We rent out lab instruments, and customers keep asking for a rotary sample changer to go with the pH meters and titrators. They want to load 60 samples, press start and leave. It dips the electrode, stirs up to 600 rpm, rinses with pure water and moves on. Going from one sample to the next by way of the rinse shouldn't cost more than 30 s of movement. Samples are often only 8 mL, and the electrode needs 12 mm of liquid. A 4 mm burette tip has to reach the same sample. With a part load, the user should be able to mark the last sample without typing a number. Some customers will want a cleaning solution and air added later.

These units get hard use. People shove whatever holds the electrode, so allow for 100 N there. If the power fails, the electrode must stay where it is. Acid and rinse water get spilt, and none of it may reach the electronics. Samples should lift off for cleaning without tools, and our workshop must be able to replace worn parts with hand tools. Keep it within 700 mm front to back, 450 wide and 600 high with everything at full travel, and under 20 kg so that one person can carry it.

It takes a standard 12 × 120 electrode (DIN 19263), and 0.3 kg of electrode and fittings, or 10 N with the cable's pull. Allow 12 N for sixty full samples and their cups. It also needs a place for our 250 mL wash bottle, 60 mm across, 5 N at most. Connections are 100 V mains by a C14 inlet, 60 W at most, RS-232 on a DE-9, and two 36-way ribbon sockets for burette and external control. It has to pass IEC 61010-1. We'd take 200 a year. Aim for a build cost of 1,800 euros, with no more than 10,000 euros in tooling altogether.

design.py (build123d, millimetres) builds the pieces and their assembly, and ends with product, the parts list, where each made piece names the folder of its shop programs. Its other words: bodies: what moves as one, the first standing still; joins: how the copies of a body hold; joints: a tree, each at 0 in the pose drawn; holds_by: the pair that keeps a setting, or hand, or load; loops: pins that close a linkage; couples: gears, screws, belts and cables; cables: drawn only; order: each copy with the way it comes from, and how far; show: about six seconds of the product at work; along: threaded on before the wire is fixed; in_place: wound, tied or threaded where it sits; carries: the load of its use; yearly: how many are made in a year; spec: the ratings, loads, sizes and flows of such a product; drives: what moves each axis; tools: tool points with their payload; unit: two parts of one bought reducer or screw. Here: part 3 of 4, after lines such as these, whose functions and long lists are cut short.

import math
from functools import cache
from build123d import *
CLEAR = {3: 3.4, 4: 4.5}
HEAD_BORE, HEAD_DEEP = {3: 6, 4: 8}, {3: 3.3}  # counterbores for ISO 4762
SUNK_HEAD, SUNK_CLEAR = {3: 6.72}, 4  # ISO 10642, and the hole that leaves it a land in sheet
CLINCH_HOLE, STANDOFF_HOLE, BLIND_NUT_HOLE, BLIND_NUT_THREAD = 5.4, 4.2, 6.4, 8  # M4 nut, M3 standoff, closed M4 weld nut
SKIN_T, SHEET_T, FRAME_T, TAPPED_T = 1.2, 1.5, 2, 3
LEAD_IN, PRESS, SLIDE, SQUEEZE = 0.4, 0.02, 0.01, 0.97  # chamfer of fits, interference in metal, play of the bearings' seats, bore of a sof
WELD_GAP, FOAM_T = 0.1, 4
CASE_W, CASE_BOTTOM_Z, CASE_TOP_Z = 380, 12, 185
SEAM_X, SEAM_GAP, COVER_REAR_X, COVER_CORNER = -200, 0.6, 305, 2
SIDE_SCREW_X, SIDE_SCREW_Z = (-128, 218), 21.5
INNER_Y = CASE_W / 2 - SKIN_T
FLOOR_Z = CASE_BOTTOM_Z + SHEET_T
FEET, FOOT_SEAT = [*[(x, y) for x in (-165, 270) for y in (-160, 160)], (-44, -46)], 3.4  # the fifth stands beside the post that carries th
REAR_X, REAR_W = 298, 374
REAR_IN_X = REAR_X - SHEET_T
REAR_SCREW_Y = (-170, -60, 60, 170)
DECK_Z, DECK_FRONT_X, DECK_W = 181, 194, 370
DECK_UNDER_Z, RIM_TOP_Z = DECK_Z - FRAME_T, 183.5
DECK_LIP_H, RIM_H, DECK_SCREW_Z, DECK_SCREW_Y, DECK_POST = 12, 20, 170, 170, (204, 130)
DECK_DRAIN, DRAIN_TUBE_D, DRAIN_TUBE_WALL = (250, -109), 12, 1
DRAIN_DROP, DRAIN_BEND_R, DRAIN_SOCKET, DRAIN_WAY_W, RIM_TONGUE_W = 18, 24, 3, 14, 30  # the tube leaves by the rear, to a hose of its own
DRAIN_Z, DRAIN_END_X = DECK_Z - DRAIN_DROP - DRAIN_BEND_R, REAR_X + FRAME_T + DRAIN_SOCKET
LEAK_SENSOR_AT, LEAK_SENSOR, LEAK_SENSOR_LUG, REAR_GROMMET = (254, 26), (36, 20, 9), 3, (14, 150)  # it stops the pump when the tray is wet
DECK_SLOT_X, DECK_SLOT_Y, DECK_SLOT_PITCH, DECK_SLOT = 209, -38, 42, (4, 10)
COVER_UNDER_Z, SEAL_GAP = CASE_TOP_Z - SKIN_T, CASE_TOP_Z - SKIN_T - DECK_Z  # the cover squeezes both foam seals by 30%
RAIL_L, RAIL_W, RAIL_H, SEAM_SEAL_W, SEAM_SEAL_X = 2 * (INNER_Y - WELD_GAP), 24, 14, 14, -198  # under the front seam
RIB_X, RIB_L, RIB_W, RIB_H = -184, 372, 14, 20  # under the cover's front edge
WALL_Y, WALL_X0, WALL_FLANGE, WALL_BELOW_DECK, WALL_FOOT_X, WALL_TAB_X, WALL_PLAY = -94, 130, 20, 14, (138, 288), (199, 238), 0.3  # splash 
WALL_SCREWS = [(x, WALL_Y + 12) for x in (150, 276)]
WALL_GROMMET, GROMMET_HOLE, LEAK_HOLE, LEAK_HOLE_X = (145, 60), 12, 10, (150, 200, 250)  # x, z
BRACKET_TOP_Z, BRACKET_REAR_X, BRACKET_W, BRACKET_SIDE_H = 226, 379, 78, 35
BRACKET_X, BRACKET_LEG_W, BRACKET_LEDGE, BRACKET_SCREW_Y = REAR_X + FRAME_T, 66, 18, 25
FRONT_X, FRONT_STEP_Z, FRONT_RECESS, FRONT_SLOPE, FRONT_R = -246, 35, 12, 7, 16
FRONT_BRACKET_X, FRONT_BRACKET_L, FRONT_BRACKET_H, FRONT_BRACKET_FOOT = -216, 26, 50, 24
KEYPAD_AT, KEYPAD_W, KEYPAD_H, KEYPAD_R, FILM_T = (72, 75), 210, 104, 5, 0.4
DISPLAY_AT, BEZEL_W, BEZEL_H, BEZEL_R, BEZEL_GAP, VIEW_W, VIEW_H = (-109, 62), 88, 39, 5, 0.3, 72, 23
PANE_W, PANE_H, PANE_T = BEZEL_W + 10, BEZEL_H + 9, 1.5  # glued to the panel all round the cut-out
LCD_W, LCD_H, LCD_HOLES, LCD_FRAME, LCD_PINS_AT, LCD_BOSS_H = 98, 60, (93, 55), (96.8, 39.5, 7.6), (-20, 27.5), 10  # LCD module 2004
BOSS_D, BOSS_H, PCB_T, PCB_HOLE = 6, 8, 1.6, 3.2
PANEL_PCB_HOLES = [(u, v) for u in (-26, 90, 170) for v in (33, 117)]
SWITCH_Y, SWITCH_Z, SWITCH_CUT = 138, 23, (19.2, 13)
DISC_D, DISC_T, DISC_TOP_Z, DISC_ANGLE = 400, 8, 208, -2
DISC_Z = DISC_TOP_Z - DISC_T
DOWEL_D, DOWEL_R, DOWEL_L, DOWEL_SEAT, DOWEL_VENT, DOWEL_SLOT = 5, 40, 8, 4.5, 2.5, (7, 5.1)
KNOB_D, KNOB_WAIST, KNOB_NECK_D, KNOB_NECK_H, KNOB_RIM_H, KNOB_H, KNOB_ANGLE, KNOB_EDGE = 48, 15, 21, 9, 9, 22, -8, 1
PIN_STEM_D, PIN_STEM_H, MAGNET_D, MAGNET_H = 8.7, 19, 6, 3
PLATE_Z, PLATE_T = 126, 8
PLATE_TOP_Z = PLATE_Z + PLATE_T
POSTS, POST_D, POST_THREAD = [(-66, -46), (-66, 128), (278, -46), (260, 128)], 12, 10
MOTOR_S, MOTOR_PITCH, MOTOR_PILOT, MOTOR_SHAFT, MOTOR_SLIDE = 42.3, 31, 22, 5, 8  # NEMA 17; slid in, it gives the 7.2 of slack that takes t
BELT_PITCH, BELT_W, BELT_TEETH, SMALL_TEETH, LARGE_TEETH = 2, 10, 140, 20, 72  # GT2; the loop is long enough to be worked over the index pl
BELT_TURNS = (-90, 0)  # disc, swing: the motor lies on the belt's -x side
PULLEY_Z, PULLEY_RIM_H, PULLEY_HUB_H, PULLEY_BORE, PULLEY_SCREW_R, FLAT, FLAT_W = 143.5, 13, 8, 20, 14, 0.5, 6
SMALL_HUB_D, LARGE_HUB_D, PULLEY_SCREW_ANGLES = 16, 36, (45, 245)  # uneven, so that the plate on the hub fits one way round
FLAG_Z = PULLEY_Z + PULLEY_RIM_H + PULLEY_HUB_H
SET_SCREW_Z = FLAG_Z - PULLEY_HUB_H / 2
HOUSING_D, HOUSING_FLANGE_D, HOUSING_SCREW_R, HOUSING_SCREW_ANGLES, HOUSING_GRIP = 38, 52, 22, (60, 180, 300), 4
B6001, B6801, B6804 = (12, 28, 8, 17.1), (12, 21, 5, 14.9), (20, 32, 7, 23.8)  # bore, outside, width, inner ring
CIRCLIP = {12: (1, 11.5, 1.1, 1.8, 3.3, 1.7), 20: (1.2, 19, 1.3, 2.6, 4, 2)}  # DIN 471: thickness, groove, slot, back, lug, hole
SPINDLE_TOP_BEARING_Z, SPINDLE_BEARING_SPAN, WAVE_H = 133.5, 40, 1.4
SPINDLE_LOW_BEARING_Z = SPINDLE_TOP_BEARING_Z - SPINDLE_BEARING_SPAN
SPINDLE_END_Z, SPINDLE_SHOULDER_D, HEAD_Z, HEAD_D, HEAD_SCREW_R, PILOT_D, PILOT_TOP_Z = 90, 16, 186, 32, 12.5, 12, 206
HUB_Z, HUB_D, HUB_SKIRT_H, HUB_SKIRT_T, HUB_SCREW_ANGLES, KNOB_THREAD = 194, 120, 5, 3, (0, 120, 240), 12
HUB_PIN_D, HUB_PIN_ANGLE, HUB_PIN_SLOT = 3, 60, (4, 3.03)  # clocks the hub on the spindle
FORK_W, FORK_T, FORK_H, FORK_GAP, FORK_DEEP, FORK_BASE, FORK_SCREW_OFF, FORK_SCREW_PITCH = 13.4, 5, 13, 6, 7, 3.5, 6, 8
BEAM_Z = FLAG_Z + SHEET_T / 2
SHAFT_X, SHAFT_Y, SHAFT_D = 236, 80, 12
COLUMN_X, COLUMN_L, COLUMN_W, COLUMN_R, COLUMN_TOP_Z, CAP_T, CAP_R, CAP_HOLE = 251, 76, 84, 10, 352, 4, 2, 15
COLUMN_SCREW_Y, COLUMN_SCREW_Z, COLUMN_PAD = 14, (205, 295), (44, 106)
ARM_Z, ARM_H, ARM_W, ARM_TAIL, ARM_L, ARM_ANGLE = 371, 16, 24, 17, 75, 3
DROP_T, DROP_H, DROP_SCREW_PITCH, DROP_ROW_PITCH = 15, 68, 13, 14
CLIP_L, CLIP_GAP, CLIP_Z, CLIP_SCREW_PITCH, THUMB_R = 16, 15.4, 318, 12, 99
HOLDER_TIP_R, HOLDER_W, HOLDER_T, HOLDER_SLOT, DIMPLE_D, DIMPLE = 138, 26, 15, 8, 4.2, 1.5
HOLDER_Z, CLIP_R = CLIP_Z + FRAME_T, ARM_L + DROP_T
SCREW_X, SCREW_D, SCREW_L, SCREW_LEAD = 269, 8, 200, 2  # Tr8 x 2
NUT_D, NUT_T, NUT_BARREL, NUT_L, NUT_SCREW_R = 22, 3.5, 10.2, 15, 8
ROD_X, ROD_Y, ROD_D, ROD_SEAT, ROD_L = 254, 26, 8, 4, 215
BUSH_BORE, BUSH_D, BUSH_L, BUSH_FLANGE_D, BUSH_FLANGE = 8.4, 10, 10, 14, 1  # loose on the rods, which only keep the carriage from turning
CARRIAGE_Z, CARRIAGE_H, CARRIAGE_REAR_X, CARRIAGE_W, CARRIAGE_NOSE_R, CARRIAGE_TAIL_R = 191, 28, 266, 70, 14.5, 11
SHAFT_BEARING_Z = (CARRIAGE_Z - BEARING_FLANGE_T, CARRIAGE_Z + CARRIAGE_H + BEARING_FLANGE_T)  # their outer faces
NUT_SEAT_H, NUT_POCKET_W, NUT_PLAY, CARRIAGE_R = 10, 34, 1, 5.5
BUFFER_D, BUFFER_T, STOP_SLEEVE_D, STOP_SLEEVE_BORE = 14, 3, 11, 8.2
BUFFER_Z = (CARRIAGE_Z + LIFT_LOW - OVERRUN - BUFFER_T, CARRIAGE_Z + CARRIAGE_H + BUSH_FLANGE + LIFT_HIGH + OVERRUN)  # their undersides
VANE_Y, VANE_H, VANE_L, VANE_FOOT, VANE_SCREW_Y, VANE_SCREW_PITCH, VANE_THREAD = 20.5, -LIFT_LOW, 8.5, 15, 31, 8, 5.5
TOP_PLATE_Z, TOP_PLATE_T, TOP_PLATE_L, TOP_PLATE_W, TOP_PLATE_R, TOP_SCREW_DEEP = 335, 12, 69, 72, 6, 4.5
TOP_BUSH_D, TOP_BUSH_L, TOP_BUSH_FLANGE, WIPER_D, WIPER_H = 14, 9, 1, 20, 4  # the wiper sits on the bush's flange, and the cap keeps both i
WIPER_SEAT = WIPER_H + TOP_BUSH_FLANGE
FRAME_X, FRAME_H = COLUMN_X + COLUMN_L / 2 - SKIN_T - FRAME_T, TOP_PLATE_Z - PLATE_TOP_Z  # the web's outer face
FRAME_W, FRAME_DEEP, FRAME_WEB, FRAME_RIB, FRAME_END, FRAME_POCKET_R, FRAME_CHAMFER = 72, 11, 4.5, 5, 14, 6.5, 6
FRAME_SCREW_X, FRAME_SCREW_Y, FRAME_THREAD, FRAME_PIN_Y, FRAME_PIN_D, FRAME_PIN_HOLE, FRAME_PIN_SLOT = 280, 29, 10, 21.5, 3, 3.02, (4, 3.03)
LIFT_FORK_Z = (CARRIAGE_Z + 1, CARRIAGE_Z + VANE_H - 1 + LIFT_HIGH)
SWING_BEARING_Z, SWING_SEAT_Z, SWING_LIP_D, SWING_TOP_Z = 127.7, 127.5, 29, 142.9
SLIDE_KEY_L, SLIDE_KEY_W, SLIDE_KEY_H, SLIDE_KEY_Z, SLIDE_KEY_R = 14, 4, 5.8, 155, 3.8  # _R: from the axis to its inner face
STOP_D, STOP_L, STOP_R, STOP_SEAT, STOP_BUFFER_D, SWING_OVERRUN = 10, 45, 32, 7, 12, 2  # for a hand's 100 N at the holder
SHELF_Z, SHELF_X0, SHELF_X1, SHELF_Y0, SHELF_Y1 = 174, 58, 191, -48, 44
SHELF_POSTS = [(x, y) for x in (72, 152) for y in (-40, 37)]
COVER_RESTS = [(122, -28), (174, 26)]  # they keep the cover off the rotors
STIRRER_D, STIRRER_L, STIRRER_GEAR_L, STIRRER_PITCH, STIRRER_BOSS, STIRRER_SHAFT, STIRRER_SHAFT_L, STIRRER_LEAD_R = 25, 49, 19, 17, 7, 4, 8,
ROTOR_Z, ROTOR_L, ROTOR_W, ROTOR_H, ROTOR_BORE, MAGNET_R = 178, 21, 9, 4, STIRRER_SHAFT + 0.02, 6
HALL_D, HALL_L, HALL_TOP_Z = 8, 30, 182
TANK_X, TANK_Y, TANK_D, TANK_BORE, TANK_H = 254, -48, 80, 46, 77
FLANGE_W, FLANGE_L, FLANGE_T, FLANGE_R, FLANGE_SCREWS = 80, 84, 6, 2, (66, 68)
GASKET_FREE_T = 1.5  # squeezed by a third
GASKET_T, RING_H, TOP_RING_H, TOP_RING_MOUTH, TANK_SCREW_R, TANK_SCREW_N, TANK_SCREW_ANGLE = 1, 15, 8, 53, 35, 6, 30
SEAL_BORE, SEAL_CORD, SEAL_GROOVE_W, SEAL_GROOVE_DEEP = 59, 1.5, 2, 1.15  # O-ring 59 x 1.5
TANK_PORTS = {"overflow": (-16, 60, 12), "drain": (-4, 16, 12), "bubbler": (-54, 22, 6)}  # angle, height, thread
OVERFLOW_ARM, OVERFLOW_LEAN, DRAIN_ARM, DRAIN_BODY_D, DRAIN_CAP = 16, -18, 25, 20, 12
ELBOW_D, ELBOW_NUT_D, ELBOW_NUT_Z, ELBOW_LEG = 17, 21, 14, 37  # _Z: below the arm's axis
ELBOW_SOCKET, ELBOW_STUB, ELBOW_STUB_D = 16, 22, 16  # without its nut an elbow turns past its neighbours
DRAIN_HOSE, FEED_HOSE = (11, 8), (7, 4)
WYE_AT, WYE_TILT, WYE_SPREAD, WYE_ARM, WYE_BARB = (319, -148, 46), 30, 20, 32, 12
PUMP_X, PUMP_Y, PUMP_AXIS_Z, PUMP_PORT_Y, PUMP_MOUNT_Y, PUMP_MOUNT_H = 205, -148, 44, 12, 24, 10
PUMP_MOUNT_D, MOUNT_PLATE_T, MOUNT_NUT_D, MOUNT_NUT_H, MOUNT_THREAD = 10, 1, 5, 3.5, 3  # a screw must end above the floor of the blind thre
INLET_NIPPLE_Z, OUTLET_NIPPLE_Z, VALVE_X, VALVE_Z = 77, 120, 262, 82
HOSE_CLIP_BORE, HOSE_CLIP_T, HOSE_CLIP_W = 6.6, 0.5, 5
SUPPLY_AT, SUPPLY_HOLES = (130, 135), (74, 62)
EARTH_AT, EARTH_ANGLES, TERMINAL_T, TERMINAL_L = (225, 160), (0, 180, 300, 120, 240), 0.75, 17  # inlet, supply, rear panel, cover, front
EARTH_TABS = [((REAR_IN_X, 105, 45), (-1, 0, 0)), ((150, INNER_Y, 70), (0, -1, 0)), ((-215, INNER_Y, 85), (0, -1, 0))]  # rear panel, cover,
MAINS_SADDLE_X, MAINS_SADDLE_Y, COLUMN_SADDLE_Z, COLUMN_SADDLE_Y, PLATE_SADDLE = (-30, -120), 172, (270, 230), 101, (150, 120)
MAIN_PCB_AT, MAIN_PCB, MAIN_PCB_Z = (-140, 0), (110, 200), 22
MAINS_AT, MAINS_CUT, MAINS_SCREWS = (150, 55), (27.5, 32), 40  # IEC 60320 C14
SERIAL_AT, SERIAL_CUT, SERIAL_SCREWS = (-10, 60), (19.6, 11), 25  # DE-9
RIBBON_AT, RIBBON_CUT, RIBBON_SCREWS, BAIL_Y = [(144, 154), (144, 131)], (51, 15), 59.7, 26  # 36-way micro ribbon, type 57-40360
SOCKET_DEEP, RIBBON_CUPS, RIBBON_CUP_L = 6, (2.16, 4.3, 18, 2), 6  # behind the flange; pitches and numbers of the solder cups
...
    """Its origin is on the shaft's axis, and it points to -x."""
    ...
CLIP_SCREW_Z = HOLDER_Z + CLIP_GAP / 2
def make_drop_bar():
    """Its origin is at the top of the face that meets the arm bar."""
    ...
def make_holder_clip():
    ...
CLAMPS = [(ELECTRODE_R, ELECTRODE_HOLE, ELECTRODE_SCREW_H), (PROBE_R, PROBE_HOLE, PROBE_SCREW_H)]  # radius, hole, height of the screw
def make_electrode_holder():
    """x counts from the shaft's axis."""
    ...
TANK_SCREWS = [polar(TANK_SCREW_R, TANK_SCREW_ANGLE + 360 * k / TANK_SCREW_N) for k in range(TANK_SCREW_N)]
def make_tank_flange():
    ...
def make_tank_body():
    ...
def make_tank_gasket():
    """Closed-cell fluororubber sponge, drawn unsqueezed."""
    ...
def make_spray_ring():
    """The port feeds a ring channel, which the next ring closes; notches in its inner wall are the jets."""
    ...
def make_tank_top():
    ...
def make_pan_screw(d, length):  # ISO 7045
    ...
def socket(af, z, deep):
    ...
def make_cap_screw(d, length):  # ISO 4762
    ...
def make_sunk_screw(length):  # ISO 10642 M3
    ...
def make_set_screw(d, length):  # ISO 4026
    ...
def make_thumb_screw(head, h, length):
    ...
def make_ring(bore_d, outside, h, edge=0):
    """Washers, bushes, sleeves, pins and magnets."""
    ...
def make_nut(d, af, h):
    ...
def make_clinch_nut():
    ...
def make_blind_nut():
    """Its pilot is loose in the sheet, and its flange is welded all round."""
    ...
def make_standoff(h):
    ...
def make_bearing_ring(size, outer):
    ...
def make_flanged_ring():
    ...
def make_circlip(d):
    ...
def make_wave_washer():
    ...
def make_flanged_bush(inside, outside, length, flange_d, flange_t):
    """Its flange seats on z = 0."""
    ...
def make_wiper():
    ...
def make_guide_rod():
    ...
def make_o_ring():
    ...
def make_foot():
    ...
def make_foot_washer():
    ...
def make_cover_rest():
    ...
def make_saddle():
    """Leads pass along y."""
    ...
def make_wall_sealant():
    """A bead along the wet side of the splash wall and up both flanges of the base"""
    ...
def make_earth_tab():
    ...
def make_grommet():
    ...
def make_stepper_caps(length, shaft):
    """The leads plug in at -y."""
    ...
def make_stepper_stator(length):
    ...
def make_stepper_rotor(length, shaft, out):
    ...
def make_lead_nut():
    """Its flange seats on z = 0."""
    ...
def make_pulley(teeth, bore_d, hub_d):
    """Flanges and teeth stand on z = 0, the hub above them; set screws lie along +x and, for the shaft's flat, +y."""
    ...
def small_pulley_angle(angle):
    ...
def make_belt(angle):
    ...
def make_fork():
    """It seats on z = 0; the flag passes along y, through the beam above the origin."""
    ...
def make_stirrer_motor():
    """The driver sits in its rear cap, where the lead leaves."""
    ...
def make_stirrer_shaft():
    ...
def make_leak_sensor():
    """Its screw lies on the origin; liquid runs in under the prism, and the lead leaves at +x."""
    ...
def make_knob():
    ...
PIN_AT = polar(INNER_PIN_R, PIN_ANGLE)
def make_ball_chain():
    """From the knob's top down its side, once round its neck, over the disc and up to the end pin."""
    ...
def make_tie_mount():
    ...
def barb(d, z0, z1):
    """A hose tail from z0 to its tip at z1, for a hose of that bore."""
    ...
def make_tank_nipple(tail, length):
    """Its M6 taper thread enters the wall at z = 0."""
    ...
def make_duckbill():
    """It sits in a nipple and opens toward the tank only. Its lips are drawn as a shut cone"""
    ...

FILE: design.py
def make_drain_nipple():
    """Its socket takes the drain tube's end, and is welded to the deck's rim at z = 0."""
    seat, way = DRAIN_TUBE_D + WELD_GAP, DRAIN_TUBE_D - 2 * DRAIN_TUBE_WALL
    with BuildPart() as nipple:
        revolve(half_section((seat, 0), (16, 0), (16, 5), *barb(13, 5, 26), (way, 26), (way, DRAIN_SOCKET), (seat, DRAIN_SOCKET)), Axis.Z)
    return nipple.part


def make_shower_fitting():
    with BuildPart() as fitting:
        revolve(half_section((0, -6), (6, -6), (6, 1), (9, 1), (9, 15), (0, 15)), Axis.Z)
        add(socket(11, 8, 7.5))
        Hole(1)
    return fitting.part


def make_shower_nut():
    with BuildPart() as nut:
        revolve(half_section((9, 10), (11, 10), (12.5, 11), (12.5, 21), (10, 23), (6, 23), (6, 15), (9, 15)), Axis.Z)
    return nut.part


def make_elbow(arm, body_d=ELBOW_D, cap=0):
    """Its M12 taper thread enters the wall at x = 0; the arm may run on past the leg to a flat cap."""
    outside, inside = DRAIN_HOSE
    with BuildPart() as elbow:
        with Locations(facing((0.5, 0, 0), PX)):
            Cylinder(6, 10, align=DOWN)
            Cylinder(body_d / 2, arm + cap - 0.5, align=UP)
        if cap:
            fillet(elbow.edges().group_by(Axis.X)[-1], 1.5)
        with Locations((arm, 0, 0)):
            Sphere(ELBOW_D / 2)
            Cylinder(ELBOW_D / 2, ELBOW_NUT_Z, align=DOWN)
            Cylinder(ELBOW_STUB_D / 2, ELBOW_STUB, align=DOWN)
        with Locations(facing((arm, 0, 0), PX)):
            bore(inside - 0.5, arm + 10)
        with Locations((arm, 0, inside / 2)):
            bore(inside, ELBOW_LEG)
        with Locations((arm, 0, -ELBOW_SOCKET)):
            bore(outside, ELBOW_LEG)
    return elbow.part


def make_elbow_nut():
    """It grips the hose; its origin is at the elbow's corner."""
    top, hose = -ELBOW_NUT_Z - 0.5, DRAIN_HOSE[0]
    with BuildPart() as nut:
        revolve(half_section((ELBOW_STUB_D, top), (ELBOW_NUT_D - 1, top), (ELBOW_NUT_D, top - 0.5), (ELBOW_NUT_D, 4 - ELBOW_LEG), (hose + 4, -ELBOW_LEG), (hose, -ELBOW_LEG),
                             (hose, -ELBOW_STUB), (ELBOW_STUB_D, -ELBOW_STUB)), Axis.Z)
    return nut.part


def make_wye():
    """The outlet points to -z."""
    inside = DRAIN_HOSE[1]
    inlets = [Rot(X=s * WYE_SPREAD) for s in (-1, 1)]
    with BuildPart() as tail:
        revolve(half_section((0, 0), (12, 0), (12, WYE_ARM - WYE_BARB), *barb(inside, WYE_ARM - WYE_BARB, WYE_ARM), (0, WYE_ARM)), Axis.Z)
    with BuildPart() as wye:
        Sphere(8.5)
        revolve(half_section((0, 0), (13, 0), (13, 10 - WYE_ARM), (12, -WYE_ARM), (0, -WYE_ARM)), Axis.Z)
        with Locations(*inlets):
            add(tail.part)
            Cylinder(3, WYE_ARM, align=UP, mode=Mode.SUBTRACT)
        with Locations((0, 0, 3)):
            bore(9.5, WYE_ARM + 3)
    return wye.part


def make_hose(size, start, start_way, via, end, end_way, straight):
    """It is straight where it meets its fittings, for those two lengths."""
    start, end, out, into = Vector(start), Vector(end), Vector(start_way), Vector(end_way)
    with BuildPart() as hose:
        with BuildLine() as way:
            Line(start, start + out * straight[0])
            Spline(start + out * straight[0], *via, end - into * straight[1], tangents=(out, into))
            Line(end - into * straight[1], end)
        with BuildSketch(Plane(start, z_dir=out)):
            Circle(size[0] / 2)
            Circle(size[1] / 2, mode=Mode.SUBTRACT)
        sweep(path=way.wire())
    return hose.part


def make_hose_clip():
    """Drawn crimped."""
    with BuildPart() as clip:
        with BuildSketch():
            Circle(HOSE_CLIP_BORE / 2 + HOSE_CLIP_T)
            with Locations((0, HOSE_CLIP_BORE / 2)):
                RectangleRounded(3.5, 5, 1)
            Circle(HOSE_CLIP_BORE / 2, mode=Mode.SUBTRACT)
        extrude(amount=HOSE_CLIP_W)
    return clip.part


def make_two_way_tail(body, half, length):
    """A body between two hose tails, along z."""
    with BuildPart() as fitting:
        revolve(half_section((2.5, -length), *barb(FEED_HOSE[1], -half, -length)[::-1], (body, -half), (body, half), *barb(FEED_HOSE[1], half, length), (2.5, length)), Axis.Z)
    return fitting.part


def make_bulkhead(tail):
    with BuildPart() as fitting:
        revolve(half_section((0, -17), *barb(FEED_HOSE[1], -8, -17)[::-1], (8, -8), (8, 1), *barb(tail, 1, 18), (0, 18)), Axis.Z)
        add(socket(12, 4, 4))
        Hole(1.25)
    return fitting.part


def make_mount_plate():
    """One of the two steel ends of a rubber buffer."""
    with BuildPart() as plate:
        Cylinder(PUMP_MOUNT_D / 2, MOUNT_PLATE_T, align=UP)
        Cylinder(MOUNT_NUT_D / 2, MOUNT_NUT_H, align=UP)
        with Locations(FLIP):
            bore(3, MOUNT_THREAD)
    return plate.part


MOUNT_ENDS = [Pos(), Pos(Z=PUMP_MOUNT_H) * FLIP]


def make_pump_mount():
    """The rubber between them."""
    with BuildPart() as rubber:
        with Locations((0, 0, MOUNT_PLATE_T)):
            Cylinder(PUMP_MOUNT_D / 2, PUMP_MOUNT_H - 2 * MOUNT_PLATE_T, align=UP)
        with Locations(*MOUNT_ENDS):
            Cylinder(MOUNT_NUT_D / 2, MOUNT_NUT_H, align=UP, mode=Mode.SUBTRACT)
    return rubber.part


def make_pump():
    """Its foot seats on z = 0, its ports point to +x."""
    z = PUMP_AXIS_Z - FLOOR_Z - PUMP_MOUNT_H
    with BuildPart() as tail:
        revolve(half_section((0, 0), *barb(FEED_HOSE[1], 0, 10), (0, 10)), Axis.Z)
    with BuildPart() as pump:
        with BuildSketch():
            RectangleRounded(24, 2 * PUMP_MOUNT_Y + 12, 4)
        extrude(amount=2)
        with BuildSketch(Plane.YZ.offset(-12)):
            with Locations((0, z)):
                RectangleRounded(40, 2 * z - 2, 6)
        extrude(amount=32)
        with Locations(facing((-12, 0, z), PX)):
            Cylinder(14, 42, align=DOWN)
        with Locations((-54, -9, z), (-54, 9, z)):
            Box(7, 0.5, 2.8)
        with Locations(*[facing((20, s * PUMP_PORT_Y, z), PX) for s in (-1, 1)]):
            add(tail.part)
            Cylinder(1.25, 24, mode=Mode.SUBTRACT)
        with GridLocations(0, 2 * PUMP_MOUNT_Y, 1, 2):
            Hole(CLEAR[3] / 2)
    return pump.part


SUPPLY_TERMINALS = [(41, -33.25 + 9.5 * k) for k in range(5)]  # +24 V, 0 V, earth, neutral, live


def make_supply():
    with BuildPart() as supply:
        Box(99, 82, 1.5, align=UP)
        with Locations((-8.5, 0, 0)):
            Box(82, 82, 30, align=UP)
        with Locations((40, SUPPLY_TERMINALS[2][1], 0)):
            Box(15, 49, 17, align=UP)
            with GridLocations(0, 9.5, 1, 6):
                Box(15, 1.5, 25, align=UP)
        with Locations(*[(x, y, 17) for x, y in SUPPLY_TERMINALS]):
            Cylinder(3.3, 2.5, align=UP)
        with Locations((-8.5, 0, 30)), GridLocations(8, 8, 8, 8):
            bore(5, 1)
        with Locations(*[facing((x, y, 0), MZ) for x, y in grid(*SUPPLY_HOLES)]):
            bore(3, 2)
    return supply.part


MAINS_TABS = [(7, 3), (-7, 3), (0, 7)]  # live, neutral, earth


def make_mains_inlet():
    with BuildPart() as inlet:
        with BuildSketch():
            RectangleRounded(31, 36, 2)
            SlotCenterToCenter(MAINS_SCREWS, 10)
        extrude(amount=3)
        with BuildSketch():
            RectangleRounded(MAINS_CUT[0] - 0.4, MAINS_CUT[1] - 0.4, 2.3)
        extrude(amount=-24)
        with BuildSketch(Plane.XY.offset(3)):
            Polygon((-12.3, -3.3), (12.3, -3.3), (12.3, 8.3), (7.3, 13.3), (-7.3, 13.3), (-12.3, 8.3), align=None)
        extrude(amount=-16.5, mode=Mode.SUBTRACT)
        with Locations(*[(x, y, -14) for x, y in MAINS_TABS]):
            Box(2, 4, 15.5, align=UP)
            Box(0.8, 4.8, 18, align=DOWN)
        with Locations((0, 0, 3)), GridLocations(MAINS_SCREWS, 0, 2, 1):
            CounterSinkHole(CLEAR[3] / 2, SUNK_HEAD[3] / 2, counter_sink_angle=90)
        with BuildSketch(Plane.XY.offset(3)):  # the fuse drawer
            with Locations((0, -10.2)):
                Rectangle(24, 8)
                Rectangle(23, 7, mode=Mode.SUBTRACT)
        extrude(amount=-1.5, mode=Mode.SUBTRACT)
    return inlet.part


def make_socket(cut, screws, bail_y=0, cups=None):
    with BuildPart() as part:
        with BuildSketch():
            RectangleRounded(screws + 7, cut[1] + 2, 1.5)
        extrude(amount=1)
        with BuildSketch():
            RectangleRounded(cut[0] - 0.6, cut[1] - 0.6, 2)
        extrude(amount=SOCKET_DEEP, both=True)
        with Locations((0, 0, SOCKET_DEEP)):
            Box(cut[0] - 5, 3, 4.5, align=DOWN, mode=Mode.SUBTRACT)
        if cups:
            with Locations((0, 0, -SOCKET_DEEP)), GridLocations(*cups):
                Cylinder(0.7, RIBBON_CUP_L, align=DOWN)
        with GridLocations(screws, 0, 2, 1):
            Hole(1.6)
        for x in (-bail_y, bail_y) if bail_y else ():  # wire bails that lock the plug
            with BuildLine() as wire:
                FilletPolyline(*[(x, y, z) for y, z in ((2, 0.5), (2, 15), (7, 21), (0, 29), (-7, 21), (-2, 15), (-2, 0.5))], radius=2)
            with BuildSketch(Plane((x, 2, 0.5), z_dir=PZ)):
                Circle(0.5)
            sweep(path=wire.wire())
    return part.part


def make_switch_housing():
    length, width = SWITCH_CUT
    with BuildPart() as housing:
        with BuildSketch():
            RectangleRounded(21, 15, 1)
        extrude(amount=2)
        Box(length - 0.3, width - 0.3, 12.5, align=DOWN)
        with BuildSketch(Plane.XZ):
            Polygon((length / 2 - 0.2, -SKIN_T), (length / 2 + 0.5, -SKIN_T - 0.6), (length / 2 - 0.2, -8), align=None)
            mirror(about=Plane.YZ)
        extrude(amount=2.8, both=True)
        with Locations((0, 0, 2)):
            Box(length - 2.3, width - 1.7, 6.6, align=DOWN, mode=Mode.SUBTRACT)
        with Locations(facing((0, 0, 1), PY)):
            Cylinder(0.65, width - 0.8, mode=Mode.SUBTRACT)
        with Locations((0, 0, -12.5), (7, 0, -12.5)):
            Box(0.8, 4.8, 7.5, align=DOWN)
    return housing.part


def make_switch_rocker():
    r = SWITCH_CUT[0] / 2 - 1.3
    with BuildPart() as rocker:
        with BuildSketch(Plane.XZ):
            Circle(r)
            Polygon((0, 1.3), (r, 2.8), (r, -2), (-r, -2), (-r, 2.8), align=None, mode=Mode.INTERSECT)
        extrude(amount=SWITCH_CUT[1] / 2 - 1, both=True)
        with Locations(facing((0, 0, 0), PY)):
            Cylinder(0.6, SWITCH_CUT[1] - 0.9)
    return rocker.part


def make_display():
    w, h, rise = LCD_FRAME
    with BuildPart() as display:
        Box(LCD_W, LCD_H, PCB_T, align=DOWN)
        Box(w, h, rise, align=UP)
        with GridLocations(*LCD_HOLES, 2, 2):
            Hole(1.5)
        with Locations((*LCD_PINS_AT, -PCB_T)):
            Box(40.6, 2.5, 6, align=DOWN)  # 16-way header
    return display.part


def make_ring_terminal():
    with BuildPart() as terminal:
        with BuildSketch():
            Circle(4)
            Rectangle(8, 2.8, align=(Align.MIN, Align.CENTER))
            Circle(2.15, mode=Mode.SUBTRACT)
        extrude(amount=TERMINAL_T)
        with Locations(facing((TERMINAL_L - 10, 0, 1.65), PX)):
            Cylinder(2.15, 10, align=UP)
    return terminal.part


# ---------------------------------------------------------------- places

DISC = Rot(Z=DISC_ANGLE)
ARM = Pos(*SHAFT_AT) * Rot(Z=ARM_ANGLE)
TANK = Pos(*TANK_AT, DECK_Z)
REAR = Plane((REAR_X, 0, 0), x_dir=PY, z_dir=PX).location
FRONT = FACE.location
SWITCH = Plane((FRONT_X + FRONT_RECESS, SWITCH_Y, SWITCH_Z), x_dir=MY, z_dir=MX).location
LARGE_PULLEYS = [DISC * Pos(Z=PULLEY_Z), ARM * Pos(Z=PULLEY_Z) * Rot(Z=180)]
MOTOR_TURNS = [small_pulley_angle(a) for a in (DISC_ANGLE, ARM_ANGLE)]
SMALL_PULLEYS = [Pos(*p, PULLEY_Z + PULLEY_RIM_H) * Rot(Z=a) * Rot(Y=180) for p, a in zip(BELT_MOTORS, MOTOR_TURNS)]
SET_SCREWS = [p * facing((*polar(d / 2 + 5 - flat, angle), SET_SCREW_Z - PULLEY_Z), way) for pulleys, d in ((SMALL_PULLEYS, MOTOR_SHAFT), (LARGE_PULLEYS, PULLEY_BORE))
              for p in pulleys for angle, way, flat in ((0, PX, 0), (90, PY, FLAT))]
FORKS = [p * Plane((0, FORK_SCREW_OFF, BEAM_Z - PLATE_TOP_Z), x_dir=PZ, z_dir=MX).location for p in FORK_BRACKETS]
FORKS += [Plane((FRAME_X - FRAME_WEB, SHAFT_Y + VANE_Y, z), x_dir=MY, z_dir=MX).location for z in LIFT_FORK_Z]
RING_Z = [TANK_H + GASKET_T + k * RING_H for k in range(4)]
RING_PORTS = [TANK * facing((TANK_D / 2, 0, z + RING_H / 2), PX) for z in RING_Z[:3]]
PORTS = {name: TANK * Rot(Z=angle) * Pos(TANK_D / 2, 0, z) for name, (angle, z, _) in TANK_PORTS.items()}
OVERFLOW = PORTS["overflow"] * Rot(X=OVERFLOW_LEAN)
WYE = Pos(*WYE_AT) * Rot(X=WYE_TILT - 90)
ELBOW_CORNERS = [OVERFLOW * Pos(OVERFLOW_ARM, 0), PORTS["drain"] * Pos(DRAIN_ARM, 0)]
NUT = Pos(SCREW_X, SHAFT_Y, CARRIAGE_Z + NUT_SEAT_H)
PORT_X, (INLET_Y, _), (OUTLET_Y, _) = PUMP_X + 21, *NIPPLES
FEED_HOSES = [((PORT_X, INLET_Y, PUMP_AXIS_Z), PX, (REAR_X - 8, INLET_Y, INLET_NIPPLE_Z), MX),  # each end, and the way in which the hose leaves it
              ((PORT_X, OUTLET_Y, PUMP_AXIS_Z), PX, (VALVE_X, OUTLET_Y, VALVE_Z - 7), MZ),
              ((VALVE_X, OUTLET_Y, VALVE_Z + 7), PZ, (REAR_X - 8, OUTLET_Y, OUTLET_NIPPLE_Z), MX)]
HOSE_CLIPS = [facing(*hose[k:k + 2]) * Pos(Z=0.5) for hose in FEED_HOSES for k in (0, 2)]
FOAM_Z = DECK_Z + (SEAL_GAP - FOAM_T) / 2
SHAFT_BEARINGS = [facing((*SHAFT_AT, z), way) for z, way in zip(SHAFT_BEARING_Z, (PZ, MZ))]
BOARD_DEPTH, DISPLAY_DEPTH = -SKIN_T - BOSS_H, -SKIN_T - LCD_BOSS_H
# The inlet's earth has a nut of its own; the leads to the other parts lie above it.
EARTH_NUT_Z = FLOOR_Z + 0.8 + TERMINAL_T
EARTH_TOP_Z = EARTH_NUT_Z + 3.2 + (len(EARTH_ANGLES) - 1) * TERMINAL_T
TERMINALS = [Pos(*EARTH_AT, EARTH_NUT_Z + (k - 1) * TERMINAL_T + 3.2 * (k > 0)) * Rot(Z=angle) for k, angle in enumerate(EARTH_ANGLES)]
TABS = [facing(*tab) for tab in EARTH_TABS]
SADDLES = [*[Pos(x, MAINS_SADDLE_Y, FLOOR_Z) * Rot(Z=90) for x in MAINS_SADDLE_X], Pos(*PLATE_SADDLE, PLATE_TOP_Z) * Rot(Z=90),
           *[Plane((FRAME_X - FRAME_WEB, COLUMN_SADDLE_Y, z), x_dir=PY, z_dir=MX).location for z in COLUMN_SADDLE_Z]]


def spot(place, *local):
    return tuple((place * Pos(*local)).position)


def way_of(place, local):
    return tuple(Vector(spot(place, *local)) - place.position)


def make_feed_hose(start, out, end, back):
    return make_hose(FEED_HOSE, start, out, [], end, -Vector(back), (10, 10))


def make_waste_hose(elbow, arm, side, via):
    inlet = WYE * Rot(X=side * WYE_SPREAD)
    return make_hose(DRAIN_HOSE, spot(elbow, arm, 0, -ELBOW_SOCKET), way_of(elbow, MZ), via, spot(inlet, 0, 0, WYE_ARM - WYE_BARB), way_of(inlet, MZ), (ELBOW_LEG - ELBOW_SOCKET + 1, WYE_BARB + 1))


if __name__ == "__main__":
    m4, m3, clinch, fork, cup = make_pan_screw(4, 8), make_pan_screw(3, 6), make_clinch_nut(), make_fork(), make_cup()
    ring, end, bracket, post, foot, flanged_ring = make_spray_ring(), make_front_end(), make_front_bracket(), make_post(), make_foot(), make_flanged_ring()
    sensor_bracket, stirrer, rotor, shelf_post, rod = make_sensor_bracket(), make_stirrer_motor(), make_stirrer_rotor(), make_standoff(SHELF_Z - PLATE_TOP_Z), make_guide_rod()
    nipple, clamp_screw, ribbon = make_tank_nipple(6, 21), make_thumb_screw(9, 8, 14), make_socket(RIBBON_CUT, RIBBON_SCREWS, BAIL_Y, RIBBON_CUPS)
    sides = [facing((x, s * CASE_W / 2, SIDE_SCREW_Z), (0, s, 0)) for s in (-1, 1) for x in SIDE_SCREW_X]
    bush, hose_clip = make_flanged_bush(BUSH_BORE, BUSH_D, BUSH_L, BUSH_FLANGE_D, BUSH_FLANGE), make_hose_clip()
    buffer, stop_sleeve, weld_nut, duckbill = make_ring(SQUEEZE * ROD_D, BUFFER_D, BUFFER_T), make_stop_sleeve(), make_blind_nut(), make_duckbill()
    assembly = Compound(children=[
        Pos(Z=CASE_BOTTOM_Z) * make_base(),  # Base-1
        *[Pos(*p, FLOOR_Z) * clinch for p in FEET],  # Foot nut
        *[p * Pos(Z=-SKIN_T - SHEET_T) * FLIP * clinch for p in sides],  # Side nut
        *[facing((REAR_IN_X - SHEET_T, y, SIDE_SCREW_Z), MX) * clinch for y in REAR_SCREW_Y],  # Rear nut
        *[Pos(*p, CASE_BOTTOM_Z) * make_ring(3, STANDOFF_HOLE, MAIN_PCB_Z - CASE_BOTTOM_Z) for p in MAIN_STANDOFFS],  # Board standoff
        Pos(*EARTH_AT, CASE_BOTTOM_Z) * make_ring(0, 4, 16),  # Earth stud-1
        *[Pos(*EARTH_AT, z) * make_ring(4.3, 8, 0.8) for z in (FLOOR_Z, EARTH_TOP_Z)],  # Earth washer
        *[p * make_ring_terminal() for p in TERMINALS],  # Earth terminal
        *[Pos(*EARTH_AT, z) * make_nut(4, 7, 3.2) for z in (EARTH_NUT_Z, EARTH_TOP_Z + 0.8)],  # Earth nut
        *[p * make_earth_tab() for p in TABS],  # Earth tab
        *[p * make_saddle() for p in SADDLES],  # Cable saddle
        *[Pos(*p, CASE_BOTTOM_Z) * foot for p in FEET],  # Foot
        *[Pos(*p, CASE_BOTTOM_Z) * make_foot_washer() for p in FEET],  # Foot washer
        *[facing((*p, CASE_BOTTOM_Z - FOOT_SEAT), MZ) * m4 for p in FEET],  # Foot screw
        *[Pos(*p, FLOOR_Z) * post for p in POSTS],  # Post
        *[facing((*p, CASE_BOTTOM_Z), MZ) * m4 for p in POSTS],  # Post screw
        Pos(*SUPPLY_AT, FLOOR_Z) * make_supply(),  # Power supply-1
        *[facing((*p, CASE_BOTTOM_Z), MZ) * make_pan_screw(3, 3) for p in grid(*SUPPLY_HOLES, SUPPLY_AT)],  # Supply screw
        Pos(*MAIN_PCB_AT, MAIN_PCB_Z) * make_main_board(),  # Main board-1
        *[Pos(*p, MAIN_PCB_Z + PCB_T) * m3 for p in MAIN_STANDOFFS],  # Board screw
        *[Pos(*p, FLOOR_Z) * make_pump_mount() for p in PUMP_MOUNTS],  # Pump mount
        *[Pos(*p, FLOOR_Z) * side * make_mount_plate() for p in PUMP_MOUNTS for side in MOUNT_ENDS],  # Pump mount plate
        *[facing((*p, CASE_BOTTOM_Z), MZ) * make_pan_screw(3, 4) for p in PUMP_MOUNTS],  # Mount screw
        Pos(PUMP_X, PUMP_Y, FLOOR_Z + PUMP_MOUNT_H) * make_pump(),  # Rinse pump-1
        *[Pos(*p, FLOOR_Z + PUMP_MOUNT_H + 2) * make_pan_screw(3, 4) for p in PUMP_MOUNTS],  # Pump screw
        Pos(0, WALL_Y, FLOOR_Z) * make_splash_wall(),  # Splash wall-1
        *[Pos(*p, FLOOR_Z + SHEET_T) * clinch for p in WALL_SCREWS],  # Wall nut
        *[facing((*p, CASE_BOTTOM_Z), MZ) * m4 for p in WALL_SCREWS],  # Wall screw
        facing((WALL_GROMMET[0], WALL_Y + SHEET_T, WALL_GROMMET[1]), PY) * make_grommet(),  # Grommet-1
        Pos(0, WALL_Y, FLOOR_Z) * make_wall_sealant(),  # Wall sealant-1

        Pos(Z=PLATE_TOP_Z) * make_drive_plate(),  # Drive plate-1
        *[Pos(*p, PLATE_TOP_Z) * make_cap_screw(4, 16) for p in POSTS],  # Plate screw
        *[Pos(*p, PLATE_Z) * make_stepper_caps(34, MOTOR_SHAFT) for p in BELT_MOTORS],  # Belt motor caps
        *[Pos(*p, PLATE_Z) * make_stepper_stator(34) for p in BELT_MOTORS],  # Belt motor stator
        *[Pos(*p, PLATE_Z) * Rot(Z=a) * make_stepper_rotor(34, MOTOR_SHAFT, 24) for p, a in zip(BELT_MOTORS, MOTOR_TURNS)],  # Belt motor rotor
        *[Pos(*q, PLATE_TOP_Z) * make_ring(3.2, 7, 0.5) for p in BELT_MOTORS for q in grid(MOTOR_PITCH, MOTOR_PITCH, p)],  # Belt motor washer
        *[Pos(*q, PLATE_TOP_Z + 0.5) * make_cap_screw(3, 12) for p in BELT_MOTORS for q in grid(MOTOR_PITCH, MOTOR_PITCH, p)],  # Belt motor screw
        *[p * make_pulley(SMALL_TEETH, MOTOR_SHAFT, SMALL_HUB_D) for p in SMALL_PULLEYS],  # Motor pulley
        *[p * make_pulley(LARGE_TEETH, PULLEY_BORE, LARGE_HUB_D) for p in LARGE_PULLEYS],  # Large pulley
        *[p * make_set_screw(3, 5) for p in SET_SCREWS],  # Pulley set screw
        *[p * Pos(*q, FLAG_Z + SHEET_T - PULLEY_Z) * m3 for p in LARGE_PULLEYS for q in PULLEY_SCREWS],  # Pulley screw with thread lock
        Pos(Z=PULLEY_Z + (PULLEY_RIM_H - BELT_W) / 2) * Rot(Z=BELT_TURNS[0]) * make_belt(DISC_ANGLE),  # Disc belt-1
        Pos(*SHAFT_AT, PULLEY_Z + (PULLEY_RIM_H - BELT_W) / 2) * make_belt(ARM_ANGLE),  # Swing belt-1
        *[Pos(*polar(HOUSING_SCREW_R, a, axis), PLATE_TOP_Z + HOUSING_GRIP) * make_cap_screw(3, 10) for axis in ((0, 0), SHAFT_AT) for a in HOUSING_SCREW_ANGLES],  # Housing screw
        *[p * sensor_bracket for p in FORK_BRACKETS],  # Sensor bracket
        *[p * Pos(Z=TAPPED_T) * make_pan_screw(3, 8) for p in FORK_FOOT_SCREWS],  # Sensor bracket screw
        *[p * fork for p in FORKS],  # Optical home switch
        *[p * Pos(s * FORK_SCREW_PITCH / 2, -FORK_SCREW_OFF, FORK_BASE) * make_pan_screw(3, 8) for p in FORKS for s in (-1, 1)],  # Switch screw

        Pos(Z=PLATE_TOP_Z) * make_spindle_housing(),  # Spindle housing-1
        *[Pos(Z=z) * make_bearing_ring(B6001, True) for z in (SPINDLE_TOP_BEARING_Z, SPINDLE_LOW_BEARING_Z)],  # Spindle bearing outer ring
        *[Pos(Z=z) * make_bearing_ring(B6001, False) for z in (SPINDLE_TOP_BEARING_Z, SPINDLE_LOW_BEARING_Z)],  # Spindle bearing inner ring
        Pos(Z=SPINDLE_LOW_BEARING_Z + B6001[2]) * make_wave_washer(),  # Wave washer-1
        DISC * make_spindle(),  # Spindle-1
        Pos(Z=SPINDLE_LOW_BEARING_Z - CIRCLIP[12][0]) * make_circlip(12),  # Spindle circlip-1

        DISC * Pos(*polar(HEAD_SCREW_R, HUB_PIN_ANGLE), HUB_Z - DOWEL_SEAT) * make_ring(0, HUB_PIN_D, DOWEL_L, 0.3),  # Hub dowel-1
        DISC * Pos(Z=FLAG_Z) * make_index_plate(),  # Index plate-1
        DISC * Pos(Z=HUB_Z) * make_hub(),  # Hub-1
        *[DISC * Pos(*polar(HEAD_SCREW_R, a), DISC_Z - HEAD_DEEP[3]) * make_cap_screw(3, 10) for a in HUB_SCREW_ANGLES],  # Hub screw
        DISC * Pos(-DOWEL_R, 0, DISC_Z - DOWEL_SEAT) * make_ring(0, DOWEL_D, DOWEL_L, 0.5),  # Disc dowel-1
        DISC * Pos(Z=DISC_Z) * make_disc(),  # Disc-1
        *[DISC * Pos(*p, DISC_TOP_Z) * cup for p in CUPS],  # Cup
        Pos(Z=DISC_TOP_Z) * Rot(Z=KNOB_ANGLE) * make_knob(),  # Knob-1
        DISC * Pos(*PIN_AT, DISC_TOP_Z) * make_end_pin(),  # End pin-1
        DISC * Pos(*PIN_AT, DISC_TOP_Z - PIN_STEM_H) * make_ring(0, MAGNET_D, MAGNET_H, 0.2),  # Pin magnet-1
        DISC * Pos(Z=DISC_TOP_Z) * make_ball_chain(),  # Ball chain-1

        *[Pos(*p, PLATE_TOP_Z) * shelf_post for p in SHELF_POSTS],  # Shelf post
        Pos(Z=SHELF_Z) * make_stirrer_shelf(),  # Stirrer shelf-1
        *[Pos(*p, SHELF_Z + FRAME_T) * m3 for p in SHELF_POSTS],  # Shelf screw
        *[Pos(*p, SHELF_Z) * stirrer for p in STATIONS],  # Stirrer motor
        *[Pos(*p, SHELF_Z) * make_stirrer_shaft() for p in STATIONS],  # Stirrer motor shaft
        *[Pos(x + s * STIRRER_PITCH / 2, y, SHELF_Z + FRAME_T) * make_sunk_screw(5) for x, y in STATIONS for s in (-1, 1)],  # Stirrer screw
        *[Pos(*p, ROTOR_Z) * rotor for p in STATIONS],  # Stirrer rotor
        *[facing((x, y + STIRRER_SHAFT / 2 - FLAT + 3, ROTOR_Z + ROTOR_H / 2), PY) * make_set_screw(2, 3) for x, y in STATIONS],  # Rotor set screw
        *[Pos(*p, SHELF_Z + FRAME_T) * FLIP * make_cover_rest() for p in COVER_RESTS],  # Cover rest
        *[Pos(x + s * MAGNET_R, y, ROTOR_Z + ROTOR_H - MAGNET_H) * make_ring(0, MAGNET_D, MAGNET_H, 0.2) for x, y in STATIONS for s in (-1, 1)],  # Stirrer magnet
        *[Pos(*p, HALL_TOP_Z - HALL_L) * make_ring(0, HALL_D, HALL_L, 0.5) for p in HALLS],  # Hall switch
        *[Pos(*p, z) * make_nut(8, 13, 4) for z in (SHELF_Z - 4, SHELF_Z + FRAME_T) for p in HALLS],  # Hall switch nut

        Pos(*SHAFT_AT, PLATE_TOP_Z) * make_swing_housing(),  # Swing housing-1
        *[Pos(*SHAFT_AT, SWING_BEARING_Z + k * B6804[2]) * make_bearing_ring(B6804, True) for k in (1, 0)],  # Sleeve bearing outer ring
        *[Pos(*SHAFT_AT, SWING_BEARING_Z + k * B6804[2]) * make_bearing_ring(B6804, False) for k in (1, 0)],  # Sleeve bearing inner ring
        ARM * make_sleeve(),  # Swing sleeve-1
        ARM * Plane((0, SLIDE_KEY_R, SLIDE_KEY_Z), x_dir=PZ, z_dir=PY).location * make_sliding_key(),  # Sliding key-1
        ARM * Pos(Z=SWING_BEARING_Z - CIRCLIP[20][0]) * make_circlip(20),  # Sleeve circlip-1
        ARM * Pos(Z=FLAG_Z) * make_swing_flag(),  # Swing flag-1
        *[Pos(*p, PLATE_TOP_Z - STOP_SEAT) * make_ring(0, STOP_D, STOP_L, 1) for p in STOPS],  # Stop pin
        *[Pos(*p, FLAG_Z - 4.5) * make_ring(SQUEEZE * STOP_D, STOP_BUFFER_D, 10) for p in STOPS],  # Stop buffer

        Pos(SCREW_X, SHAFT_Y, PLATE_Z) * make_stepper_caps(40, SCREW_D),  # Lift motor caps-1
        Pos(SCREW_X, SHAFT_Y, PLATE_Z) * make_stepper_stator(40),  # Lift motor stator-1
        Pos(SCREW_X, SHAFT_Y, PLATE_Z) * make_stepper_rotor(40, SCREW_D, SCREW_L),  # Lead screw-1
        *[Pos(*p, PLATE_TOP_Z - HOUSING_GRIP) * make_cap_screw(3, 8) for p in grid(MOTOR_PITCH, MOTOR_PITCH, (SCREW_X, SHAFT_Y))],  # Lift motor screw
        NUT * make_lead_nut(),  # Lead nut-1
        *[NUT * Pos(*polar(NUT_SCREW_R, a), NUT_T) * make_cap_screw(3, 10) for a in range(45, 360, 90)],  # Lead nut screw
        *[Pos(*p, PLATE_TOP_Z - ROD_SEAT) * rod for p in RODS],  # Guide rod
        *[facing((*p, PLATE_Z), MZ) * make_cap_screw(4, 10) for p in RODS],  # Rod screw
        *[Pos(*p, PLATE_TOP_Z) * stop_sleeve for p in RODS],  # Stop sleeve
        *[Pos(*p, BUFFER_Z[0]) * buffer for p in RODS],  # Bottom buffer
        *[Pos(*p, BUFFER_Z[1]) * buffer for p in RODS],  # Top buffer
        Pos(*SHAFT_AT, CARRIAGE_Z) * make_carriage(),  # Carriage-1
        *[Pos(*p, CARRIAGE_Z + CARRIAGE_H) * bush for p in RODS],  # Guide bush
        *[p * flanged_ring for p in SHAFT_BEARINGS],  # Shaft bearing outer ring
        *[p * make_bearing_ring(B6801, False) for p in SHAFT_BEARINGS],  # Shaft bearing inner ring
        SHAFT_BEARINGS[0] * Pos(Z=B6801[2]) * make_ring(SHAFT_D + 0.2, B6801[3], SHAFT_BEARING_Z[1] - SHAFT_BEARING_Z[0] - 2 * B6801[2]),  # Bearing spacer-1
        *[ARM * Pos(Z=z) * make_circlip(12) for z in (SHAFT_BEARING_Z[0] - CIRCLIP[12][0], SHAFT_BEARING_Z[1])],  # Shaft circlip
        Pos(CARRIAGE_REAR_X, SHAFT_Y + VANE_Y - SHEET_T / 2, CARRIAGE_Z + VANE_H / 2) * make_lift_flag(),  # Lift flag-1
        *[facing((CARRIAGE_REAR_X + SHEET_T, SHAFT_Y + VANE_SCREW_Y, CARRIAGE_Z + (VANE_H + s * VANE_SCREW_PITCH) / 2), PX) * m3 for s in (-1, 1)],  # Lift flag screw
        Pos(FRAME_X, SHAFT_Y, PLATE_TOP_Z) * make_column_frame(),  # Column frame-1
        *[facing((*p, z), way) * Pos(Z=-DOWEL_SEAT) * make_ring(0, FRAME_PIN_D, DOWEL_L, 0.3) for z, way in ((PLATE_TOP_Z, MZ), (TOP_PLATE_Z, PZ)) for p in FRAME_PINS],  # Frame dowel
        *[facing((*p, PLATE_Z), MZ) * make_cap_screw(4, 16) for p in FRAME_SCREWS],  # Frame screw
        Pos(COLUMN_X, SHAFT_Y, TOP_PLATE_Z) * make_top_plate(),  # Top plate-1
        *[Pos(*p, TOP_PLATE_Z + TOP_PLATE_T - TOP_SCREW_DEEP) * make_cap_screw(4, 16) for p in FRAME_SCREWS],  # Top plate screw
        Pos(*SHAFT_AT, TOP_PLATE_Z + TOP_PLATE_T - WIPER_SEAT) * make_flanged_bush(SHAFT_D + 0.04, TOP_BUSH_D, TOP_BUSH_L, WIPER_D - 0.2, TOP_BUSH_FLANGE),  # Top bush-1
        Pos(*SHAFT_AT, TOP_PLATE_Z + TOP_PLATE_T - WIPER_H) * make_wiper(),  # Wiper-1
        Pos(COLUMN_X, SHAFT_Y, DECK_Z) * make_column_shell(),  # Column shell-1
        Plane((FRAME_X, SHAFT_Y, sum(COLUMN_SCREW_Z) / 2), x_dir=PY, z_dir=PX).location * make_column_pad(),  # Column pad-1
        Pos(COLUMN_X, SHAFT_Y, COLUMN_TOP_Z - CAP_T) * make_column_cap(),  # Column cap-1
        *[facing((COLUMN_X + COLUMN_L / 2, SHAFT_Y + s * COLUMN_SCREW_Y, z), PX) * make_pan_screw(3, 8) for z in COLUMN_SCREW_Z for s in (-1, 1)],  # Column screw

        ARM * make_arm_shaft(),  # Arm shaft-1
        ARM * Pos(Z=ARM_Z) * make_arm_bar(),  # Arm bar-1
        ARM * facing((0, SHAFT_D / 2 - FLAT + 5, ARM_Z + ARM_H / 2), PY) * make_set_screw(4, 5),  # Arm set screw-1
        ARM * Pos(Z=ARM_Z + ARM_H) * make_tie_mount(),  # Cable tie mount-1
        ARM * Pos(Z=ARM_Z + ARM_H + 2) * m3,  # Tie mount screw-1
        ARM * Pos(-ARM_L, 0, ARM_Z + ARM_H) * make_drop_bar(),  # Drop bar-1
        *[ARM * facing((HEAD_DEEP[3] - CLIP_R, s * DROP_SCREW_PITCH / 2, ARM_Z + ARM_H / 2), MX) * make_cap_screw(3, 20) for s in (-1, 1)],  # Drop bar screw
        ARM * Pos(-CLIP_R, 0, CLIP_Z) * make_holder_clip(),  # Holder clip-1
        *[ARM * facing((-CLIP_R - FRAME_T, s * CLIP_SCREW_PITCH / 2, CLIP_SCREW_Z), MX) * make_pan_screw(3, 8) for s in (-1, 1)],  # Clip screw
        ARM * Pos(Z=HOLDER_Z) * make_electrode_holder(),  # Electrode holder-1
        ARM * Pos(-THUMB_R, 0, HOLDER_Z + HOLDER_T - DIMPLE + 8) * make_thumb_screw(12, 8, 8),  # Thumb screw-1
        *[ARM * facing((-r, -hole / 2 - 14, HOLDER_Z + h), MY) * clamp_screw for r, hole, h in CLAMPS],  # Electrode screw

        REAR * Pos(Z=-SHEET_T) * make_rear_panel(),  # Rear panel-1
        *[REAR * Pos(y, SIDE_SCREW_Z) * m4 for y in REAR_SCREW_Y],  # Rear screw
        REAR * Pos(*MAINS_AT) * make_mains_inlet(),  # Mains inlet-1
        *[REAR * Pos(*p, 3) * make_sunk_screw(8) for p in INLET_SCREWS],  # Inlet screw
        REAR * Pos(*SERIAL_AT) * make_socket(SERIAL_CUT, SERIAL_SCREWS),  # Serial socket-1
        *[REAR * Pos(*p) * ribbon for p in RIBBON_AT],  # Ribbon socket
        *[REAR * Pos(*p, 1) * m3 for p in SOCKET_SCREWS],  # Socket screw
        *[REAR * Pos(*p, -SHEET_T - 2.4) * Rot(Z=90) * make_nut(3, 5.5, 2.4) for p in INLET_SCREWS + SOCKET_SCREWS],  # Socket nut
        REAR * Pos(*REAR_GROMMET) * make_grommet(),  # Rear grommet-1
        REAR * Pos(*NIPPLES[0]) * make_bulkhead(6),  # Inlet nipple-1
        REAR * Pos(*NIPPLES[1]) * make_bulkhead(4),  # Outlet nipple-1
        *[REAR * Pos(*p, -SHEET_T - 4) * make_nut(8, 13, 4) for p in NIPPLES],  # Bulkhead nut
        Pos(VALVE_X, OUTLET_Y, VALVE_Z) * make_two_way_tail(12, 7, 16),  # Check valve-1
        make_feed_hose(*FEED_HOSES[0]),  # Suction hose-1
        make_feed_hose(*FEED_HOSES[1]),  # Pump hose-1
        make_feed_hose(*FEED_HOSES[2]),  # Outlet hose-1
        *[p * hose_clip for p in HOSE_CLIPS],  # Hose clip
        *[facing((REAR_IN_X, y, DECK_SCREW_Z), MX) * clinch for y in DECK_NUT_Y],  # Deck nut
        Pos(*DECK_POST, PLATE_TOP_Z) * make_standoff(DECK_UNDER_Z - PLATE_TOP_Z),  # Deck post-1
        Pos(Z=DECK_Z) * make_deck(),  # Deck-1
        REAR * make_deck_rim(),  # Deck rim-1
        Pos(COLUMN_X, SHAFT_Y, DECK_UNDER_Z) * make_deck_upstand(),  # Deck upstand-1
        Pos(DECK_SLOT_X, DECK_SLOT_Y, DECK_UNDER_Z - FRAME_T) * make_slot_strip(),  # Slot strip-1
        Pos(*DECK_DRAIN, DECK_Z) * make_drain_tube(),  # Drain tube-1
        REAR * Pos(DECK_DRAIN[1], DRAIN_Z, FRAME_T) * make_drain_nipple(),  # Drain nipple-1
        Pos(Z=FOAM_Z) * make_deck_seal(),  # Deck seal-1
        *[facing((*p, DECK_UNDER_Z), MZ) * weld_nut for p in grid(*FLANGE_SCREWS, TANK_AT)],  # Tank nut
        facing((*LEAK_SENSOR_AT, DECK_UNDER_Z), MZ) * weld_nut,  # Leak sensor nut-1
        Pos(*LEAK_SENSOR_AT, DECK_Z) * make_leak_sensor(),  # Leak sensor-1
        Pos(*LEAK_SENSOR_AT, DECK_Z + LEAK_SENSOR_LUG) * m4,  # Leak sensor screw-1
        *[REAR * Pos(y, DECK_SCREW_Z, FRAME_T) * m4 for y in DECK_NUT_Y[:2]],  # Deck screw
        Pos(BRACKET_X, 0, BRACKET_TOP_Z) * make_bottle_bracket(),  # Bottle bracket-1
        *[REAR * Pos(y, DECK_SCREW_Z, 2 * FRAME_T) * m4 for y in DECK_NUT_Y[2:]],  # Bottle bracket screw

        make_front_panel(),  # Front panel-1
        *[Pos(Y=y) * Rot(X=90) * end for y in (-INNER_Y, CASE_W / 2)],  # Front end plate
        Pos(SEAM_X, 0, COVER_UNDER_Z - SEAL_GAP) * make_seam_rail(),  # Seam rail-1
        Pos(SEAM_SEAL_X, 0, FOAM_Z) * make_seam_seal(),  # Seam seal-1
        *[Pos(FRONT_BRACKET_X, s * INNER_Y, FLOOR_Z) * Rot(Z=90 - 90 * s) * bracket for s in (-1, 1)],  # Front bracket
        *[Pos(*p, FLOOR_Z + FRAME_T) * clinch for p in FRONT_SCREWS],  # Front nut
        *[facing((*p, CASE_BOTTOM_Z), MZ) * m4 for p in FRONT_SCREWS],  # Front screw
        *[FRONT * Pos(*p, BOARD_DEPTH) * make_ring(3, BOSS_D, BOSS_H) for p in PANEL_PCB_HOLES],  # Weld boss
        *[FRONT * Pos(*p, DISPLAY_DEPTH) * make_ring(2.5, 5, LCD_BOSS_H) for p in LCD_BOSSES],  # Display boss
        FRONT * Pos(*KEYPAD_AT) * make_keypad_film(),  # Keypad film-1
        FRONT * Pos(*KEYPAD_AT, BOARD_DEPTH - PCB_T) * make_panel_board(),  # Panel board-1
        FRONT * Pos(*DISPLAY_AT, -SKIN_T) * make_display_bezel(),  # Display bezel-1
        FRONT * Pos(*DISPLAY_AT, -SKIN_T - PANE_T) * make_display_pane(),  # Display window-1
        FRONT * Pos(*DISPLAY_AT, DISPLAY_DEPTH) * make_display(),  # Display-1
        *[FRONT * Pos(*p, DISPLAY_DEPTH - PCB_T) * FLIP * make_pan_screw(2.5, 6) for p in LCD_BOSSES],  # Display screw
        *[FRONT * Pos(*p, BOARD_DEPTH - PCB_T) * FLIP * m3 for p in PANEL_PCB_HOLES],  # Panel screw
        SWITCH * make_switch_housing(),  # Power switch housing-1
        SWITCH * Pos(Z=1) * Rot(Y=-10) * make_switch_rocker(),  # Power switch rocker-1

        TANK * make_tank_flange(),  # Tank flange-1
        TANK * make_tank_body(),  # Tank body-1
        TANK * Pos(Z=TANK_H + (GASKET_T - GASKET_FREE_T) / 2) * make_tank_gasket(),  # Tank gasket-1
        TANK * Pos(Z=RING_Z[0]) * ring,  # Chemical ring-1
        *[TANK * Pos(Z=z) * ring for z in RING_Z[1:3]],  # Spray ring
        *[TANK * Pos(Z=z - SEAL_GROOVE_DEEP / 2) * make_o_ring() for z in RING_Z[1:]],  # Tank O-ring
        TANK * Pos(Z=RING_Z[3]) * make_tank_top(),  # Tank top-1
        *[TANK * Pos(*p, RING_Z[3] + TOP_RING_H) * make_sunk_screw(60) for p in TANK_SCREWS],  # Tank screw
        *[TANK * Pos(*p, FLANGE_T) * make_ring(4.3, 9, 0.8) for p in grid(*FLANGE_SCREWS)],  # Flange washer
        *[TANK * Pos(*p, FLANGE_T + 0.8) * make_pan_screw(4, 12) for p in grid(*FLANGE_SCREWS)],  # Flange screw
        *[p * nipple for p in RING_PORTS[::2]],  # Ring nipple
        *[p * duckbill for p in RING_PORTS[::2]],  # Ring valve
        RING_PORTS[1] * make_shower_fitting(),  # Shower fitting-1
        RING_PORTS[1] * make_shower_nut(),  # Shower fitting nut-1
        PORTS["bubbler"] * Rot(Y=90) * make_tank_nipple(3, 23),  # Bubbler nipple-1
        PORTS["bubbler"] * Rot(Y=90) * duckbill,  # Bubbler valve-1
        OVERFLOW * make_elbow(OVERFLOW_ARM),  # Overflow elbow-1
        PORTS["drain"] * make_elbow(DRAIN_ARM, DRAIN_BODY_D, DRAIN_CAP),  # Drain elbow-1
        *[p * make_elbow_nut() for p in ELBOW_CORNERS],  # Elbow nut
        make_waste_hose(OVERFLOW, OVERFLOW_ARM, 1, [(309, -86, 172), (313, -92, 130)]),  # Overflow hose-1
        make_waste_hose(PORTS["drain"], DRAIN_ARM, -1, [(319, -62, 95)]),  # Drain hose-1
        WYE * make_wye(),  # Waste connector-1

        Pos(Z=CASE_TOP_Z) * make_cover(),  # Cover-1
        Pos(RIB_X, 0, COVER_UNDER_Z) * make_cover_rib(),  # Cover rib-1
        Pos(Z=CASE_TOP_Z) * make_collar(),  # Collar-1
        *[p * make_ring(4.3, 9, 0.8) for p in sides],  # Cover washer
        *[p * Pos(Z=0.8) * m4 for p in sides],  # Cover screw
    ])


# ---------------------------------------------------------------- product

IVORY, STEEL, PLATED, ALLOY = "#e6e0cf paint", "stainless steel", "zinc steel", "aluminium"
WHITE, MILKY, GREY, BLACK = "#f2f1f3 plastic", "#e9e7ec plastic", "#c9c3c1 plastic", "black plastic"
SS304, SS303, DC01, DX51D, AL6061 = "stainless steel 304", "stainless steel 303", "steel DC01", "galvanised steel DX51D", "aluminium 6061-T6"
